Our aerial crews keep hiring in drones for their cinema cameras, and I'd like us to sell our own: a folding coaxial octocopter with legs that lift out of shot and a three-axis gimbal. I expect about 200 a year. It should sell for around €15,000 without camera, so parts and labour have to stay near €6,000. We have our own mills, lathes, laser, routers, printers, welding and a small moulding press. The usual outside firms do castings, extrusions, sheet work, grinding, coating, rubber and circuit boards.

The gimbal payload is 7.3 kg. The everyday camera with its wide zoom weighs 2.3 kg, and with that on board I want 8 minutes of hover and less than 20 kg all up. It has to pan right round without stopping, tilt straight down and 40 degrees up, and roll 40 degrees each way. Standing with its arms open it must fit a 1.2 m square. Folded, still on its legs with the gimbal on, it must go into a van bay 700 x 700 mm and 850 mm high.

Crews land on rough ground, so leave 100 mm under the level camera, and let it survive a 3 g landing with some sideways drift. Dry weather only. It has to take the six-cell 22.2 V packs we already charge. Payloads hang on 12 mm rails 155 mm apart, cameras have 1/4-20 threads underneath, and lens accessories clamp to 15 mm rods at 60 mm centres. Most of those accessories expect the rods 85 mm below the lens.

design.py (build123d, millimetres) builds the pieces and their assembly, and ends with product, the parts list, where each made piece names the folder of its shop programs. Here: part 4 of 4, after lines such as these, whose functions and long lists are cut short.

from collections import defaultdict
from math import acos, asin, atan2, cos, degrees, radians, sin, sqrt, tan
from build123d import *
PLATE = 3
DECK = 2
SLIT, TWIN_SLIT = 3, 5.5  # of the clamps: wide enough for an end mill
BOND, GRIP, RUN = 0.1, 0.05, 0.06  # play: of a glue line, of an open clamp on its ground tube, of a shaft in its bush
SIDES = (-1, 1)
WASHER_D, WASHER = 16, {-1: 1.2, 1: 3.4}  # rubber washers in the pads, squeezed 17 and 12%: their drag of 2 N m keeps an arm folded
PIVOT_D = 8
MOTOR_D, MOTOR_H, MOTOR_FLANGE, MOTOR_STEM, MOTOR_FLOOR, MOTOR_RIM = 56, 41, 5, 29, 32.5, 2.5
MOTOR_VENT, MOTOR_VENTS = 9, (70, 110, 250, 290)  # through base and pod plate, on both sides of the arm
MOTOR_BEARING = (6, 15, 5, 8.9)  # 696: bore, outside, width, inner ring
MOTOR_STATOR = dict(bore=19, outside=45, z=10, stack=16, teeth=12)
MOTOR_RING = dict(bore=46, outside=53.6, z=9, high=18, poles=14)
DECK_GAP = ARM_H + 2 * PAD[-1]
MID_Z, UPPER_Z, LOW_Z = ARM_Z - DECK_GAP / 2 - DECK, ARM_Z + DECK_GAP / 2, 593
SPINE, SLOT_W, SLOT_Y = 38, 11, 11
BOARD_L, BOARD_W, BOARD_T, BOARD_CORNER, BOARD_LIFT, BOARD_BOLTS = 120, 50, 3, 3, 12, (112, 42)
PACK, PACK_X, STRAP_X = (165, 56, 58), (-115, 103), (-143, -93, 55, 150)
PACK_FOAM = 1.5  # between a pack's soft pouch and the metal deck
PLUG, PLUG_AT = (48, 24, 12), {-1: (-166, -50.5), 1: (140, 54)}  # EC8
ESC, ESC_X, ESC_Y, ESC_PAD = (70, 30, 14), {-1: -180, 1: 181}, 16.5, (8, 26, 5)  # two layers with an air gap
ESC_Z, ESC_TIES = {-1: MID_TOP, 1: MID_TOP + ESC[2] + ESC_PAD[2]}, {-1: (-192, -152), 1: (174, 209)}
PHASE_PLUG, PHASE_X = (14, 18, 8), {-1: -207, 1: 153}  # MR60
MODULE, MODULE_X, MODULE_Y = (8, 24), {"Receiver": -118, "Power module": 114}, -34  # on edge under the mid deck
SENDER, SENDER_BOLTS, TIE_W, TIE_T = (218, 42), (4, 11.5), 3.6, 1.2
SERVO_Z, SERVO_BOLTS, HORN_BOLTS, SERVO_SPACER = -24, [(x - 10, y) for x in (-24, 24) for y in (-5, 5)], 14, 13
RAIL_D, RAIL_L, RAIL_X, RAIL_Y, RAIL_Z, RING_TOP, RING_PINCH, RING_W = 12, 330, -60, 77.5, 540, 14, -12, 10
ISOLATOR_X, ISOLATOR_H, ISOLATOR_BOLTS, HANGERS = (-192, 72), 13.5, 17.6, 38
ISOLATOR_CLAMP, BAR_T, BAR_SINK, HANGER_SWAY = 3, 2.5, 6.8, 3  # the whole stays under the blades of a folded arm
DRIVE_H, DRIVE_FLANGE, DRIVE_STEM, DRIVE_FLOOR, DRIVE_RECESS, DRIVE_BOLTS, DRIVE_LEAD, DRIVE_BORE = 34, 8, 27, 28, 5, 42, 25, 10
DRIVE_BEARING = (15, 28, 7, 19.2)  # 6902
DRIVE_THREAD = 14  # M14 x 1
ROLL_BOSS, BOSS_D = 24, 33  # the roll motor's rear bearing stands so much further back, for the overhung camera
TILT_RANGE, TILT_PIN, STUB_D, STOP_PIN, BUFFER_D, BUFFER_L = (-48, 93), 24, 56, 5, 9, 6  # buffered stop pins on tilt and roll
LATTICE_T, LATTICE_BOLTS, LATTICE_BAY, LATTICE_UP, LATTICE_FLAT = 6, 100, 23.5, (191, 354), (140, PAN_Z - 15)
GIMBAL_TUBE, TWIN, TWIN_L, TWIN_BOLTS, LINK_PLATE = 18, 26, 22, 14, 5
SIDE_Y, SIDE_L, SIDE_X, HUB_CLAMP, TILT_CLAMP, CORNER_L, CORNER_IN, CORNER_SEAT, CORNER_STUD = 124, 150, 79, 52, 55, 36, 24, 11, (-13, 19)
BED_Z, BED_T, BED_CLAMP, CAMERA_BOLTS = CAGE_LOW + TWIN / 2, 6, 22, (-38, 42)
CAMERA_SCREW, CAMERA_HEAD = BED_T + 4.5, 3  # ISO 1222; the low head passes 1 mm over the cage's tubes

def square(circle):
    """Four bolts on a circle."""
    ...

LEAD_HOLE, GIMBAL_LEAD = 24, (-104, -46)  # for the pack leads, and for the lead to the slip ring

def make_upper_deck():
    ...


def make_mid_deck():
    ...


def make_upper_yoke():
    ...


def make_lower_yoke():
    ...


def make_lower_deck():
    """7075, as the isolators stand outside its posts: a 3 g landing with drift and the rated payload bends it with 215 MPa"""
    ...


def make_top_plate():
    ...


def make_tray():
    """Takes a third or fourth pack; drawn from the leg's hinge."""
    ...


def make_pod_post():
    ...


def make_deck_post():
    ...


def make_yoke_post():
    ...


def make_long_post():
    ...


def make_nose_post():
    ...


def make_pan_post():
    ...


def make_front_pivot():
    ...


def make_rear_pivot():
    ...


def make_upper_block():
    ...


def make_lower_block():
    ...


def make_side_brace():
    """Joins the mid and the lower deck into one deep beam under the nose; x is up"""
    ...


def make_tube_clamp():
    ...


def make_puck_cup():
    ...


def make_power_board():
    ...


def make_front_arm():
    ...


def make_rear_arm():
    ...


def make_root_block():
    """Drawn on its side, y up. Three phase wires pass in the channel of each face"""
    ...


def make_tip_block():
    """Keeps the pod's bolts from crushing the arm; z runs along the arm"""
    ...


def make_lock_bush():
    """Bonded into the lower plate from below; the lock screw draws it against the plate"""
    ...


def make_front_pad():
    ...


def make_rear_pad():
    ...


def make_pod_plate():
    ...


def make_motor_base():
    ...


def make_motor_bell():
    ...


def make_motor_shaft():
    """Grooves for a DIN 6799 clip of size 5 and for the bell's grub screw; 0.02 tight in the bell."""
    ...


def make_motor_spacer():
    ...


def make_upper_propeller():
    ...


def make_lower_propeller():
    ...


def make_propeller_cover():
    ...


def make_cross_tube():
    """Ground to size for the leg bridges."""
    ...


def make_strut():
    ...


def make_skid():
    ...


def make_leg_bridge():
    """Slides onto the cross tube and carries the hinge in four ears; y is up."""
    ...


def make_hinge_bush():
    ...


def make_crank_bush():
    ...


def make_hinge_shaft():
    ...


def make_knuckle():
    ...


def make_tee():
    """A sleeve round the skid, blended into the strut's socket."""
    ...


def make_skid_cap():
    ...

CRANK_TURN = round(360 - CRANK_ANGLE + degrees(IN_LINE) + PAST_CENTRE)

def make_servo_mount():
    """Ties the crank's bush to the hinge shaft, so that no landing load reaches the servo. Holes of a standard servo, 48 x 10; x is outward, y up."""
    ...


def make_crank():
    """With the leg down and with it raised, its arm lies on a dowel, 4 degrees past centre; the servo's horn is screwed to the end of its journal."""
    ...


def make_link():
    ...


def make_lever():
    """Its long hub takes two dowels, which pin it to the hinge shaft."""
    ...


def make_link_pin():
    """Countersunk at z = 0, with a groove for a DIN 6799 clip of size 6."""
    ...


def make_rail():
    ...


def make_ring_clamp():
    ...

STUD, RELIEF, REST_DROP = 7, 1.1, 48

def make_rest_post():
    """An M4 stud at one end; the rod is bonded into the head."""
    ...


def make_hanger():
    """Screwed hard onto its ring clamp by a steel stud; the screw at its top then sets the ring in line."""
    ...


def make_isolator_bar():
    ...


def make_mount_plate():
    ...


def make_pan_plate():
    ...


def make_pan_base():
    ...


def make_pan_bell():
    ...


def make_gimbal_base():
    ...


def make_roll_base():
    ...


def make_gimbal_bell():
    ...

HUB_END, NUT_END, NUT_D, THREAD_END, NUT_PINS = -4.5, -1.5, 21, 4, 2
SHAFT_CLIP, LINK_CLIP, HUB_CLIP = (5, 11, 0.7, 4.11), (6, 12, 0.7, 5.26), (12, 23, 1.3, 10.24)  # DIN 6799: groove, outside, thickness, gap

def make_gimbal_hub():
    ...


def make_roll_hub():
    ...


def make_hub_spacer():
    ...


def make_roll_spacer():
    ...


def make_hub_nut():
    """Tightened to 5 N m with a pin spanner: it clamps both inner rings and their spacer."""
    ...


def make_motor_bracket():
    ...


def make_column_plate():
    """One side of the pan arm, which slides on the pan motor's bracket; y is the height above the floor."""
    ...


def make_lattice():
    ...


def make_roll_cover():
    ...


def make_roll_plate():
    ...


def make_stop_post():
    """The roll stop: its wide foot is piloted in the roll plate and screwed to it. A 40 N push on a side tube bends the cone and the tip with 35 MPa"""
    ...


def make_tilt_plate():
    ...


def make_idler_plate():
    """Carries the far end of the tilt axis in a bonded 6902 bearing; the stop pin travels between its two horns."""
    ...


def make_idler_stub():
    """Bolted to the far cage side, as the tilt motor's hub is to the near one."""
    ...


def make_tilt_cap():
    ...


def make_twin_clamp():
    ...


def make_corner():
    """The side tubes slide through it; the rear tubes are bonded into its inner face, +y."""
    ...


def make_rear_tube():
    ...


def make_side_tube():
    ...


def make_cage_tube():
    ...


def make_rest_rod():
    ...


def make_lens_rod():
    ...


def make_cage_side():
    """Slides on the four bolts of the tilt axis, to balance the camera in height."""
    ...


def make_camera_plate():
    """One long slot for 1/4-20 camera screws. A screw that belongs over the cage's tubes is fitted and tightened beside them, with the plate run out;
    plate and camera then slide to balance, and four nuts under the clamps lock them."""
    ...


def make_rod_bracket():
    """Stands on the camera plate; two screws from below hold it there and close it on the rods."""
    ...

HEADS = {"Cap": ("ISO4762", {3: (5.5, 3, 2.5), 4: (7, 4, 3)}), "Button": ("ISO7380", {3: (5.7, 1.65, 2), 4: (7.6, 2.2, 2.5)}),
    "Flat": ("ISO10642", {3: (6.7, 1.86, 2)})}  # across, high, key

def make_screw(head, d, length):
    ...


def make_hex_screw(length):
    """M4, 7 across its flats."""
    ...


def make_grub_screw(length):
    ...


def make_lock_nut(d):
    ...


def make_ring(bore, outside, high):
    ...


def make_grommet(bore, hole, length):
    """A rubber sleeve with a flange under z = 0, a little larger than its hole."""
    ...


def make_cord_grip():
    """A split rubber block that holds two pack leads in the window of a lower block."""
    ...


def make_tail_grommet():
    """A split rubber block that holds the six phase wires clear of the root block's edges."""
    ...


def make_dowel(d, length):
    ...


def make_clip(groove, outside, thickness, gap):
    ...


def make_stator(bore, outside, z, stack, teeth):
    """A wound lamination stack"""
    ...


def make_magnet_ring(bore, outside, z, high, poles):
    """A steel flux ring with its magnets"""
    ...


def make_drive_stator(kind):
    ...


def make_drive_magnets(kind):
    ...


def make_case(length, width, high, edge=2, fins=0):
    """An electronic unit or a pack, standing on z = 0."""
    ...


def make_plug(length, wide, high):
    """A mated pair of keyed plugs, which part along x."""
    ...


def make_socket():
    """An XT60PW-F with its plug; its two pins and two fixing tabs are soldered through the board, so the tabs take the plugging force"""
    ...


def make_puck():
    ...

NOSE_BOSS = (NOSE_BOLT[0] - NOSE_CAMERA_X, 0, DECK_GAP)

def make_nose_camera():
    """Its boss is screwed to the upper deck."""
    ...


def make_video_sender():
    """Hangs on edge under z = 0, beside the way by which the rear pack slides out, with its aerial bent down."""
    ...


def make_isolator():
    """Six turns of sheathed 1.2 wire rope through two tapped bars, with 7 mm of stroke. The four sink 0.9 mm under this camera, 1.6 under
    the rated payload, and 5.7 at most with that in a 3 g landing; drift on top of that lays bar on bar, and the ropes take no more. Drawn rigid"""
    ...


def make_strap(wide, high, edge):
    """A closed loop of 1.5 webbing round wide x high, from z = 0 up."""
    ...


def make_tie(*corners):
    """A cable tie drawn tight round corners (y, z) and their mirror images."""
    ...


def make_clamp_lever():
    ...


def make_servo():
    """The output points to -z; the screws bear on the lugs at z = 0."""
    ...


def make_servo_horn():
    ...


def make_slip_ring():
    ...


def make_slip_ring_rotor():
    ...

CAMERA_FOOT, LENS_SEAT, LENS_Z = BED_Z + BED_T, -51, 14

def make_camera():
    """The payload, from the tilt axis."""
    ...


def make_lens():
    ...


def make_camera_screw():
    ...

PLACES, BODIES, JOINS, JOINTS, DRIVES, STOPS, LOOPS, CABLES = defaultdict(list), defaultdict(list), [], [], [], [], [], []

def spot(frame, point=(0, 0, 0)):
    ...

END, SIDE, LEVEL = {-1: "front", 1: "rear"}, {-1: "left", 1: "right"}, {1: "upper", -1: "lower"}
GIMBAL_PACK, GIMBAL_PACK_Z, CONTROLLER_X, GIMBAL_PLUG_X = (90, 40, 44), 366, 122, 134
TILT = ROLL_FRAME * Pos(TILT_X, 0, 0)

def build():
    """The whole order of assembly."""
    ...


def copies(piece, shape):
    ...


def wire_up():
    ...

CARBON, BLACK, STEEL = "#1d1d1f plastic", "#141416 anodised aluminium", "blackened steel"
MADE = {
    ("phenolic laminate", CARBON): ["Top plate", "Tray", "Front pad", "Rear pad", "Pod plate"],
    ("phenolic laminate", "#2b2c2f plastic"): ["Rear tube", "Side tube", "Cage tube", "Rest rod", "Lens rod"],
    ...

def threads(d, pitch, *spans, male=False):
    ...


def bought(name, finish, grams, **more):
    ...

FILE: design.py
def pieces():
    listed = {name: {"folder": name.lower().replace(" ", "_"), "material": material, "finish": finish} for (material, finish), names in MADE.items()
        for name in names}
    for name, finish in (("Front cap", "black rubber"), ("Rear cap", "#f0301c plastic")):
        listed[name] = {"folder": "skid_cap", "material": "rubber EPDM", "finish": finish}
    for name in PLACES:
        head, *_, size = name.split() + [""] * (" " not in name)
        standard = {**{k: v[0] for k, v in HEADS.items()}, "Hex": "ISO4017", "Grub": "ISO4026", "Lock": "ISO10511", "Dowel": "ISO2338"}.get(head)
        if standard and name not in listed:
            listed[name] = {"bought": f"{standard} {size}", "finish": STEEL}
    listed["Rest post"]["threads"] = threads(4, 0.7, ((0, 0, -RELIEF), (0, 0, -STUD)), male=True)
    listed["Corner"]["threads"] = threads(4, 0.7, ((-TWIN, CORNER_STUD[1], CORNER_STUD[0]), (8 - TWIN, CORNER_STUD[1], CORNER_STUD[0])),
        *[((0, TWIN_SLIT / 2, s * 12), (0, 14, s * 12)) for s in SIDES])
    listed["Ring clamp"]["threads"] = threads(3, 0.5, ((0, RING_TOP, 0), (0, RAIL_D / 2, 0)), ((-SLIT / 2, RING_PINCH, 0), (-6, RING_PINCH, 0)))
    for name, boss in (("Gimbal hub", 0), ("Roll hub", ROLL_BOSS)):
        listed[name]["threads"] = threads(DRIVE_THREAD, 1, ((0, 0, HUB_END - boss), (0, 0, THREAD_END - boss)), male=True) + threads(4, 0.7,
            *[((x, y, DRIVE_H), (x, y, DRIVE_FLOOR)) for x, y in square(DRIVE_BOLTS)])
    listed["Hub nut"]["threads"] = threads(DRIVE_THREAD, 1, ((0, 0, NUT_END), (0, 0, DRIVE_RECESS)))
    lift = "frameless outrunner motor 4516, 12 slots, 14 poles, 390 rpm/V, 22.2 V 900 W"
    pan, gimbal = "frameless gimbal motor 8108, 14.8 V 3 A", "frameless gimbal motor 6210, 14.8 V 3 A"
    servo = "retract servo 6 V 4 A, 4 N m, metal gears 300:1, 270 degrees, potentiometer, with disc horn"
    slip, encoder, camera = "capsule slip ring, 12 ways 2 A", "magnetic ring encoder 14 bit 3.3 V", "cinema camera with its own battery and a 16-35 mm lens"
    esc = "brushless speed controller 80 A, 6 cells, with heat sink and keyed MR60 phase plug"
    return listed | {
        "Motor bearing": {"bought": "BEARING 696"}, "Motor bearing race": {"bought": "BEARING 696"},
        "Gimbal bearing": {"bought": "BEARING 6902"}, "Gimbal bearing race": {"bought": "BEARING 6902"},
        "Shaft clip": {"bought": "DIN6799 5"}, "Link clip": {"bought": "DIN6799 6"}, "Hub clip": {"bought": "DIN6799 12"},
        "Front washer": bought("friction washer 8.5 x 16 x 1.2, 60 Shore A", "black rubber", 0.2, material="rubber EPDM"),
        "Rear washer": bought("friction washer 8.5 x 16 x 3.4, 80 Shore A", "black rubber", 0.6, material="rubber EPDM"),
        "Tail grommet": bought("split rubber cable block, 6 x 3", "black rubber", 4, material="rubber"),
        "Stop buffer": bought("rubber buffer sleeve 5 x 9 x 6", "black rubber", 0.3, material="rubber"),
        "Controller pad": bought("self-adhesive silicone pad 8 x 26 x 5", "black rubber", 1.2, material="silicone"),
        "Controller tie": bought("cable tie 3.6 x 250", "black plastic", 1, material="PA6") | {"flexible": True},
        "Module tie": bought("cable tie 3.6 x 100", "black plastic", 0.4, material="PA6") | {"flexible": True},
        "Controller plug": bought("board socket XT60PW-F with its keyed plug, 60 A", "black plastic", 7),
        "Motor grommet": bought("sleeve grommet 7 x 9 x 8", "black rubber", 0.3, material="rubber"),
        "Gimbal grommet": bought("sleeve grommet 3.5 x 6 x 13", "black rubber", 0.4, material="rubber"),
        "Panel grommet": bought("sleeve grommet 8.6 x 10 x 5", "black rubber", 0.2, material="rubber"),
        "Hub liner": bought("sleeve grommet 8.6 x 10 x 38", "black rubber", 1, material="rubber"),
        "Roll liner": bought("sleeve grommet 8.6 x 10 x 62", "black rubber", 1.6, material="rubber"),
        "Lead grommet": bought("sleeve grommet 22 x 24 x 5", "black rubber", 0.6, material="rubber"),
        "Deck grommet": bought("sleeve grommet 3.5 x 6 x 3", "black rubber", 0.1, material="rubber"),
        "Cord grip": bought("split rubber cable block, 2 x 6.3", "black rubber", 2.4, material="rubber"),
        "Servo spacer": bought("aluminium spacer 3.2 x 6 x 13", BLACK, 0.7),
        "Gimbal plug": bought("plug and socket EC3, 60 A", "#1440d8 plastic", 7),
        "Gimbal strap": bought("hook-and-loop strap 16 x 220", "black fabric", 4, material="fabric"),
        "Pack pad": bought("self-adhesive foam pad 90 x 40 x 2", "black rubber", 1, material="foam"),
        "Deck pad": bought("self-adhesive foam pad 165 x 56 x 1.5", "black rubber", 2, material="foam"),
        "Board spacer": bought("nylon spacer 3.2 x 6 x 12", "white plastic", 0.3),
        "Motor stator": bought(lift, "copper", 125), "Motor magnets": bought(lift, "steel", 58),
        "Pan stator": bought(pan, "copper", 150), "Pan magnets": bought(pan, "steel", 50),
        "Gimbal stator": bought(gimbal, "copper", 115), "Gimbal magnets": bought(gimbal, "steel", 38),
        "Encoder": bought(encoder, "green plastic", 2), "Encoder ring": bought(encoder, "dark grey plastic", 1),
        "Slip ring": bought(slip, "black plastic", 6), "Slip ring rotor": bought(slip, "black plastic", 2),
        "Servo": bought(servo, BLACK, 70), "Servo horn": bought(servo, "aluminium", 5,
            threads=threads(3, 0.5, *[((0, s * HORN_BOLTS / 2, -15), (0, s * HORN_BOLTS / 2, -11.5)) for s in SIDES])),
        "Speed controller": bought(esc, BLACK, 62), "Phase plug": bought(esc, "black plastic", 5),
        "Flight controller": bought("flight controller, 8 motor outputs, CAN, 5 V 2 W", "aluminium", 45),
        "Inertial unit": bought("inertial measurement unit, CAN, 5 V 1 W", "aluminium", 42),
        "Satellite puck": bought("GNSS receiver and compass, CAN, 5 V 0.5 W", "white plastic", 36),
        "Receiver": bought("14-channel radio receiver 2.4 GHz, 5 V 0.3 W", "light grey plastic", 15),
        "Power module": bought("power and telemetry module, 22.2 V to 5 V 3 A, fused", "light grey plastic", 24),
        "Retract controller": bought("retract controller with regulator, 22.2 V to 6 V 8 A, overload cut-out", "black plastic", 22),
        "Nose camera": bought("pilot's video camera 5 V 1 W", "black plastic", 18, threads=threads(3, 0.5, (NOSE_BOSS, (*NOSE_BOSS[:2], DECK_GAP - 7)))),
        "Video sender": bought("video transmitter 5.8 GHz 600 mW, 22.2 V 4 W, with aerial", "black plastic", 32,
            threads=threads(3, 0.5, *[((x, 0, 0), (x, 0, -7)) for x in SENDER_BOLTS])),
        "Flight pack": bought("lithium polymer pack, 6 cells 22.2 V 10000 mAh, 10C and 20C for 10 s, with thermistor and charge protection, no discharge cut-off",
            "#18181a plastic", 1300),
        "Pack plug": bought("anti-spark plug and socket EC8, 170 A", "#1440d8 plastic", 28),
        "Accessory plug": bought("plug and socket XT60, 60 A", "#e8d020 plastic", 7),
        "Pack strap": bought("hook-and-loop strap 16 x 300", "black fabric", 6, material="fabric"),
        "Tray strap": bought("hook-and-loop strap 16 x 320", "black fabric", 6, material="fabric"),
        "Isolator": bought("wire rope isolator, 6 loops, 16 N/mm, 110 N at 7 mm", "#2a6ee0 plastic", 14, material="stainless steel 304",
                           threads=threads(3, 0.5, *[((s * ISOLATOR_BOLTS / 2, 0, z), (s * ISOLATOR_BOLTS / 2, 0, z + ISOLATOR_CLAMP)) for s in SIDES
                           for z in (0, ISOLATOR_H - ISOLATOR_CLAMP)])),
        "Clamp lever": bought("clamping lever M3 x 12", "black plastic", 6, threads=threads(3, 0.5, ((0, 0, 0), (0, 0, -12)), male=True)),
        "Gimbal controller": bought("three-axis gimbal controller with motor drivers, 14.8 V 3 x 3 A, fused", "black plastic", 45),
        "Gimbal pack": bought("lithium polymer pack, 4 cells 14.8 V 2600 mAh, with protection and thermistor", "#d8dcdc plastic", 250),
        "Camera sensor": bought("gyro and accelerometer module 3.3 V", "black plastic", 6),
        # Camera and lens are the user's, and two units joined by a bayonet
        "Camera": bought(camera, "#1c1d20 plastic", 1700, threads=threads(6.35, 1.27, *[((x, 0, CAMERA_FOOT), (x, 0, CAMERA_FOOT + 8)) for x in CAMERA_BOLTS])),
        "Lens": bought(camera, "#222326 plastic", 640),
        "Camera screw": bought("low-head camera screw 1/4-20 x 10.5", "stainless steel", 6, threads=threads(6.35, 1.27, ((0, 0, 0), (0, 0, -CAMERA_SCREW)), male=True)),
    }


if __name__ == "__main__":
    order = build()
    wire_up()
    assembly = Compound(children=[
        *copies("Mid deck", make_mid_deck()),  # Mid deck
        *copies("Lock bush", make_lock_bush()),  # Lock bush
        *copies("Lower yoke", make_lower_yoke()),  # Lower yoke
        *copies("Lead grommet", make_grommet(22, LEAD_HOLE, 2 * DECK + 1)),  # Lead grommet

        *copies("Deck grommet", make_grommet(3.5, 6, DECK + 1)),  # Deck grommet
        *copies("Board spacer", make_ring(3.2, 6, BOARD_LIFT)),  # Board spacer
        *copies("Power board", make_power_board()),  # Power board
        *copies("Controller plug", make_socket()),  # Controller plug
        *copies("Deck post", make_deck_post()),  # Deck post
        *copies("Yoke post", make_yoke_post()),  # Yoke post
        *copies("Nose post", make_nose_post()),  # Nose post
        *copies("Long post", make_long_post()),  # Long post
        *copies("Side brace", make_side_brace()),  # Side brace
        *copies("Front pivot", make_front_pivot()),  # Front pivot
        *copies("Rear pivot", make_rear_pivot()),  # Rear pivot
        *copies("Speed controller", make_case(*ESC, fins=6)),  # Speed controller
        *copies("Phase plug", make_plug(*PHASE_PLUG)),  # Phase plug
        *copies("Controller pad", make_case(*ESC_PAD, 0.5)),  # Controller pad
        *copies("Controller tie", make_tie((SPINE, 0), (SPINE, DECK), (ESC_Y + ESC[1] / 2, ESC_Z[1] + ESC[2] - MID_Z))),  # Controller tie
        *copies("Module tie", make_tie((MODULE[0] / 2, 0), (MODULE[0] / 2, MODULE[1] + DECK))),  # Module tie
        *copies("Flight controller", make_case(54, 39, 15, 4)),  # Flight controller
        *copies("Inertial unit", make_case(36, 30, 24, 6)),  # Inertial unit
        *copies("Nose camera", make_nose_camera()),  # Nose camera
        *copies("Receiver", make_case(42, *MODULE, 1)),  # Receiver
        *copies("Power module", make_case(30, *MODULE, 1)),  # Power module
        *copies("Video sender", make_video_sender()),  # Video sender
        *copies("Upper block", make_upper_block()),  # Upper block
        *copies("Front arm", make_front_arm()),  # Front arm
        *copies("Root block", make_root_block()),  # Root block
        *copies("Tip block", make_tip_block()),  # Tip block
        *copies("Front pad", make_front_pad()),  # Front pad
        *copies("Tail grommet", make_tail_grommet()),  # Tail grommet
        *copies("Front washer", make_ring(PIVOT_D + 0.5, WASHER_D, WASHER[-1])),  # Front washer
        *copies("Rear washer", make_ring(PIVOT_D + 0.5, WASHER_D, WASHER[1])),  # Rear washer
        *copies("Motor base", make_motor_base()),  # Motor base
        *copies("Motor spacer", make_motor_spacer()),  # Motor spacer
        *copies("Motor bearing", make_ring(MOTOR_BEARING[3], MOTOR_BEARING[1], MOTOR_BEARING[2])),  # Motor bearing
        *copies("Motor bearing race", make_ring(MOTOR_BEARING[0], MOTOR_BEARING[3], MOTOR_BEARING[2])),  # Motor bearing race
        *copies("Motor stator", make_stator(**MOTOR_STATOR)),  # Motor stator
        *copies("Motor bell", make_motor_bell()),  # Motor bell
        *copies("Motor shaft", make_motor_shaft()),  # Motor shaft
        *copies("Motor magnets", make_magnet_ring(**MOTOR_RING)),  # Motor magnets
        *copies("Shaft clip", make_clip(*SHAFT_CLIP)),  # Shaft clip
        *copies("Pod plate", make_pod_plate()),  # Pod plate
        *copies("Motor grommet", make_grommet(7, MOTOR_VENT, PLATE + MOTOR_FLANGE)),  # Motor grommet
        *copies("Upper propeller", make_upper_propeller()),  # Upper propeller
        *copies("Propeller cover", make_propeller_cover()),  # Propeller cover
        *copies("Pod post", make_pod_post()),  # Pod post
        *copies("Lower propeller", make_lower_propeller()),  # Lower propeller
        *copies("Rear arm", make_rear_arm()),  # Rear arm
        *copies("Rear pad", make_rear_pad()),  # Rear pad
        *copies("Upper deck", make_upper_deck()),  # Upper deck
        *copies("Upper yoke", make_upper_yoke()),  # Upper yoke
        *copies("Lower block", make_lower_block()),  # Lower block
        *copies("Cord grip", make_cord_grip()),  # Cord grip
        *copies("Lower deck", make_lower_deck()),  # Lower deck
        *copies("Isolator", make_isolator()),  # Isolator
        *copies("Isolator bar", make_isolator_bar()),  # Isolator bar
        *copies("Hanger", make_hanger()),  # Hanger
        *copies("Ring clamp", make_ring_clamp()),  # Ring clamp
        *copies("Deck pad", make_case(*PACK[:2], PACK_FOAM, 0.5)),  # Deck pad
        *copies("Flight pack", make_case(*PACK, 4)),  # Flight pack
        *copies("Pack strap", make_strap(PACK[1], PACK[2] + PACK_FOAM + DECK, 4)),  # Pack strap
        *copies("Pack plug", make_plug(*PLUG)),  # Pack plug
        *copies("Accessory plug", make_plug(28, 16, 8)),  # Accessory plug
        *copies("Retract controller", make_case(36, 26, 12)),  # Retract controller
        *copies("Cross tube", make_cross_tube()),  # Cross tube
        *copies("Tube clamp", make_tube_clamp()),  # Tube clamp
        *copies("Top plate", make_top_plate()),  # Top plate
        *copies("Puck cup", make_puck_cup()),  # Puck cup
        *copies("Satellite puck", make_puck()),  # Satellite puck
        *copies("Motor bracket", make_motor_bracket()),  # Motor bracket
        *copies("Pan base", make_pan_base()),  # Pan base
        *copies("Gimbal bearing", make_ring(DRIVE_BEARING[3], DRIVE_BEARING[1], DRIVE_BEARING[2])),  # Gimbal bearing
        *copies("Gimbal bearing race", make_ring(DRIVE_BEARING[0], DRIVE_BEARING[3], DRIVE_BEARING[2])),  # Gimbal bearing race
        *copies("Pan stator", make_drive_stator("Pan")),  # Pan stator
        *copies("Gimbal hub", make_gimbal_hub()),  # Gimbal hub
        *copies("Roll hub", make_roll_hub()),  # Roll hub
        *copies("Hub spacer", make_hub_spacer()),  # Hub spacer
        *copies("Roll spacer", make_roll_spacer()),  # Roll spacer
        *copies("Hub clip", make_clip(*HUB_CLIP)),  # Hub clip
        *copies("Pan bell", make_pan_bell()),  # Pan bell
        *copies("Pan magnets", make_drive_magnets("Pan")),  # Pan magnets
        *copies("Hub nut", make_hub_nut()),  # Hub nut
        *copies("Encoder", make_ring(23.6, 31.8, 3)),  # Encoder
        *copies("Encoder ring", make_ring(NUT_D + GRIP, 23, 2.2)),  # Encoder ring
        *copies("Gimbal grommet", make_grommet(3.5, 6, LINK_PLATE + DRIVE_FLANGE)),  # Gimbal grommet
        *copies("Column plate", make_column_plate()),  # Column plate
        *copies("Lattice", make_lattice()),  # Lattice
        *copies("Gimbal base", make_gimbal_base()),  # Gimbal base
        *copies("Roll base", make_roll_base()),  # Roll base
        *copies("Gimbal stator", make_drive_stator("Gimbal")),  # Gimbal stator
        *copies("Gimbal bell", make_gimbal_bell()),  # Gimbal bell
        *copies("Gimbal magnets", make_drive_magnets("Gimbal")),  # Gimbal magnets
        *copies("Hub liner", make_grommet(8.6, DRIVE_BORE, 38)),  # Hub liner
        *copies("Roll liner", make_grommet(8.6, DRIVE_BORE, 38 + ROLL_BOSS)),  # Roll liner
        *copies("Roll plate", make_roll_plate()),  # Roll plate
        *copies("Panel grommet", make_grommet(8.6, DRIVE_BORE, LINK_PLATE)),  # Panel grommet
        *copies("Roll cover", make_roll_cover()),  # Roll cover
        *copies("Gimbal controller", make_case(64, 50, 18)),  # Gimbal controller
        *copies("Gimbal plug", make_plug(24, 16, 8)),  # Gimbal plug
        *copies("Pack pad", make_case(*GIMBAL_PACK[:2], 2, 0.5)),  # Pack pad
        *copies("Gimbal pack", make_case(*GIMBAL_PACK, 5)),  # Gimbal pack
        *copies("Gimbal strap", make_strap(GIMBAL_PACK[1], GIMBAL_PACK[2] + 2 + LATTICE_T, 5)),  # Gimbal strap
        *copies("Twin clamp", make_twin_clamp()),  # Twin clamp
        *copies("Rear tube", make_rear_tube()),  # Rear tube
        *copies("Corner", make_corner()),  # Corner
        *copies("Side tube", make_side_tube()),  # Side tube
        *copies("Rest post", make_rest_post()),  # Rest post
        *copies("Rest rod", make_rest_rod()),  # Rest rod
        *copies("Camera plate", make_camera_plate()),  # Camera plate
        *copies("Cage tube", make_cage_tube()),  # Cage tube
        *copies("Rod bracket", make_rod_bracket()),  # Rod bracket
        *copies("Lens rod", make_lens_rod()),  # Lens rod
        *copies("Camera sensor", make_case(20, 20, 8, 1)),  # Camera sensor
        *copies("Cage side", make_cage_side()),  # Cage side
        *copies("Tilt plate", make_tilt_plate()),  # Tilt plate
        *copies("Tilt cap", make_tilt_cap()),  # Tilt cap
        *copies("Idler plate", make_idler_plate()),  # Idler plate
        *copies("Idler stub", make_idler_stub()),  # Idler stub
        *copies("Stop buffer", make_ring(STOP_PIN - 0.2, BUFFER_D, BUFFER_L)),  # Stop buffer
        *copies("Stop post", make_stop_post()),  # Stop post
        *copies("Pan plate", make_pan_plate()),  # Pan plate
        *copies("Pan post", make_pan_post()),  # Pan post
        *copies("Slip ring", make_slip_ring()),  # Slip ring
        *copies("Slip ring rotor", make_slip_ring_rotor()),  # Slip ring rotor
        *copies("Mount plate", make_mount_plate()),  # Mount plate
        *copies("Rail", make_rail()),  # Rail
        *copies("Clamp lever", make_clamp_lever()),  # Clamp lever
        *copies("Leg bridge", make_leg_bridge()),  # Leg bridge
        *copies("Hinge bush", make_hinge_bush()),  # Hinge bush
        *copies("Servo mount", make_servo_mount()),  # Servo mount
        *copies("Crank bush", make_crank_bush()),  # Crank bush
        *copies("Servo spacer", make_ring(3.2, 6, SERVO_SPACER)),  # Servo spacer
        *copies("Servo", make_servo()),  # Servo
        *copies("Servo horn", make_servo_horn()),  # Servo horn
        *copies("Crank", make_crank()),  # Crank
        *copies("Link pin", make_link_pin()),  # Link pin
        *copies("Link clip", make_clip(*LINK_CLIP)),  # Link clip
        *copies("Lever", make_lever()),  # Lever
        *copies("Knuckle", make_knuckle()),  # Knuckle
        *copies("Hinge shaft", make_hinge_shaft()),  # Hinge shaft
        *copies("Link", make_link()),  # Link
        *copies("Skid", make_skid()),  # Skid
        *copies("Tee", make_tee()),  # Tee
        *copies("Strut", make_strut()),  # Strut
        *copies("Rear cap", make_skid_cap()),  # Rear cap
        *copies("Front cap", make_skid_cap()),  # Front cap
        *copies("Tray", make_tray()),  # Tray
        *copies("Tray strap", make_strap(68, 17, 12)),  # Tray strap
        *copies("Camera", make_camera()),  # Camera
        *copies("Lens", make_lens()),  # Lens
        *copies("Camera screw", make_camera_screw()),  # Camera screw
        *copies("Button screw M3x5", make_screw("Button", 3, 5)),  # Button screw M3x5
        *copies("Button screw M3x8", make_screw("Button", 3, 8)),  # Button screw M3x8
        *copies("Button screw M3x10", make_screw("Button", 3, 10)),  # Button screw M3x10
        *copies("Button screw M3x12", make_screw("Button", 3, 12)),  # Button screw M3x12
        *copies("Button screw M3x25", make_screw("Button", 3, 25)),  # Button screw M3x25
        *copies("Button screw M3x30", make_screw("Button", 3, 30)),  # Button screw M3x30
        *copies("Button screw M4x8", make_screw("Button", 4, 8)),  # Button screw M4x8
        *copies("Button screw M4x10", make_screw("Button", 4, 10)),  # Button screw M4x10
        *copies("Button screw M4x12", make_screw("Button", 4, 12)),  # Button screw M4x12
        *copies("Button screw M4x14", make_screw("Button", 4, 14)),  # Button screw M4x14
        *copies("Button screw M4x30", make_screw("Button", 4, 30)),  # Button screw M4x30
        *copies("Button screw M4x40", make_screw("Button", 4, 40)),  # Button screw M4x40
        *copies("Cap screw M3x8", make_screw("Cap", 3, 8)),  # Cap screw M3x8
        *copies("Cap screw M3x12", make_screw("Cap", 3, 12)),  # Cap screw M3x12
        *copies("Cap screw M3x20", make_screw("Cap", 3, 20)),  # Cap screw M3x20
        *copies("Cap screw M3x35", make_screw("Cap", 3, 35)),  # Cap screw M3x35
        *copies("Cap screw M3x45", make_screw("Cap", 3, 45)),  # Cap screw M3x45
        *copies("Cap screw M4x12", make_screw("Cap", 4, 12)),  # Cap screw M4x12
        *copies("Cap screw M4x25", make_screw("Cap", 4, 25)),  # Cap screw M4x25
        *copies("Cap screw M4x30", make_screw("Cap", 4, 30)),  # Cap screw M4x30
        *copies("Cap screw M4x50", make_screw("Cap", 4, 50)),  # Cap screw M4x50
        *copies("Cap screw M4x55", make_screw("Cap", 4, 55)),  # Cap screw M4x55
        *copies("Dowel 4x16", make_dowel(4, 16)),  # Dowel 4x16
        *copies("Dowel 5x12", make_dowel(5, 12)),  # Dowel 5x12
        *copies("Dowel 6x20", make_dowel(6, 20)),  # Dowel 6x20
        *copies("Dowel 6x24", make_dowel(6, 24)),  # Dowel 6x24
        *copies("Flat screw M3x6", make_screw("Flat", 3, 6)),  # Flat screw M3x6
        *copies("Flat screw M3x10", make_screw("Flat", 3, 10)),  # Flat screw M3x10
        *copies("Flat screw M3x12", make_screw("Flat", 3, 12)),  # Flat screw M3x12
        *copies("Flat screw M3x20", make_screw("Flat", 3, 20)),  # Flat screw M3x20
        *copies("Grub screw M3x6", make_grub_screw(6)),  # Grub screw M3x6
        *copies("Grub screw M3x12", make_grub_screw(12)),  # Grub screw M3x12
        *copies("Hex screw M4x35", make_hex_screw(35)),  # Hex screw M4x35
        *copies("Lock nut M3", make_lock_nut(3)),  # Lock nut M3
        *copies("Lock nut M4", make_lock_nut(4)),  # Lock nut M4
    ])
    rotors = {joint["name"]: 1 for joint in JOINTS if joint["name"].endswith("rotor")}
    cranks = [f"{SIDE[s]} crank" for s in SIDES]

    def flying(turns, **pose):
        """Every rotor turns the same way on its own motor, so the two of a pair oppose each other."""
        return {**{rotor: 360 * turns for rotor in rotors}, **pose}

    product = {
        "name": "Coaxial octocopter cinema drone with three-axis gimbal",
        "yearly": 200,
        "pieces": pieces(),
        "bodies": dict(BODIES),
        "joins": JOINS,
        "joints": sorted(JOINTS, key=lambda joint: (joint["on"] != "frame", joint["name"] == "tilt")),
        "stops": STOPS,
        "loops": LOOPS,
        "drives": DRIVES,
        "tools": [{"on": "Camera plate-1", "at": spot(TILT), "payload_kg": 7.3}],
        "tolerances": {"together": [["Lever", "Hinge shaft"]]},  # both dowel holes are reamed through a lever on its own shaft, and the two stay a pair
        "balances": True,
        # Supply rails
        #   22.2 V, 200 A, and 400 A for 10 s: two packs in parallel, each by an EC8 plug (170 A) and 8 AWG leads to the power board, which carries 290 A, and 340 A for seconds.
        #     Hover with this camera takes 145 to 175 A, full thrust 285 A, all motors at their peak 328 A. Nothing cuts a pack off in flight: the telemetry warns. Unplugging isolates; the radio disarms.
        #     8 speed controllers, 80 A, each on a 14 AWG pair and an XT60 plug; each drives one lift motor (41 A peak) by an MR60 plug and three wires inside the arm (no brake, no encoder).
        #     Behind fuses on the board, on two-core leads: power module (5 A; it feeds the video sender), retract controller (5 A) and two spare XT60 plugs (10 A).
        #   5 V, 3 A from the power module: flight controller, and from it inertial unit, puck (CAN), receiver and nose camera. One throttle lead to each speed controller.
        #   6 V, 8 A from the retract controller: one three-core lead to each servo.
        #   14.8 V, 9 A from the gimbal's pack, by an EC3 plug, to its controller: a three-core lead to each of the three motors, and 3.3 V leads to three encoders and the camera sensor.
        #     The operator's commands pass from the receiver through the slip ring; the tilt leads pass through the hollow roll shaft.
        "cables": CABLES,
        "order": order,
        "show": [
            {"move": flying(2), "seconds": 1, "steady": True},
            {"move": flying(6, **dict.fromkeys(cranks, CRANK_TURN)), "seconds": 1.6, "steady": True},
            {"move": flying(10, pan=110, tilt=50), "seconds": 1.6, "steady": True},
            {"move": flying(13, pan=-40, roll=25, tilt=-25), "seconds": 1.4, "steady": True},
            {"move": flying(17, pan=0, roll=0, tilt=0, **dict.fromkeys(cranks, 0)), "seconds": 1.6, "steady": True},
        ],
        # Watts and hours are those of hover at that mass, with gimbal and camera; without them it hovers about 16 minutes. Full thrust is about 255 N.
        "spec": {"grams": 14700, "volts": 22.2, "watts": 2600, "run_hours": 0.14},
    }
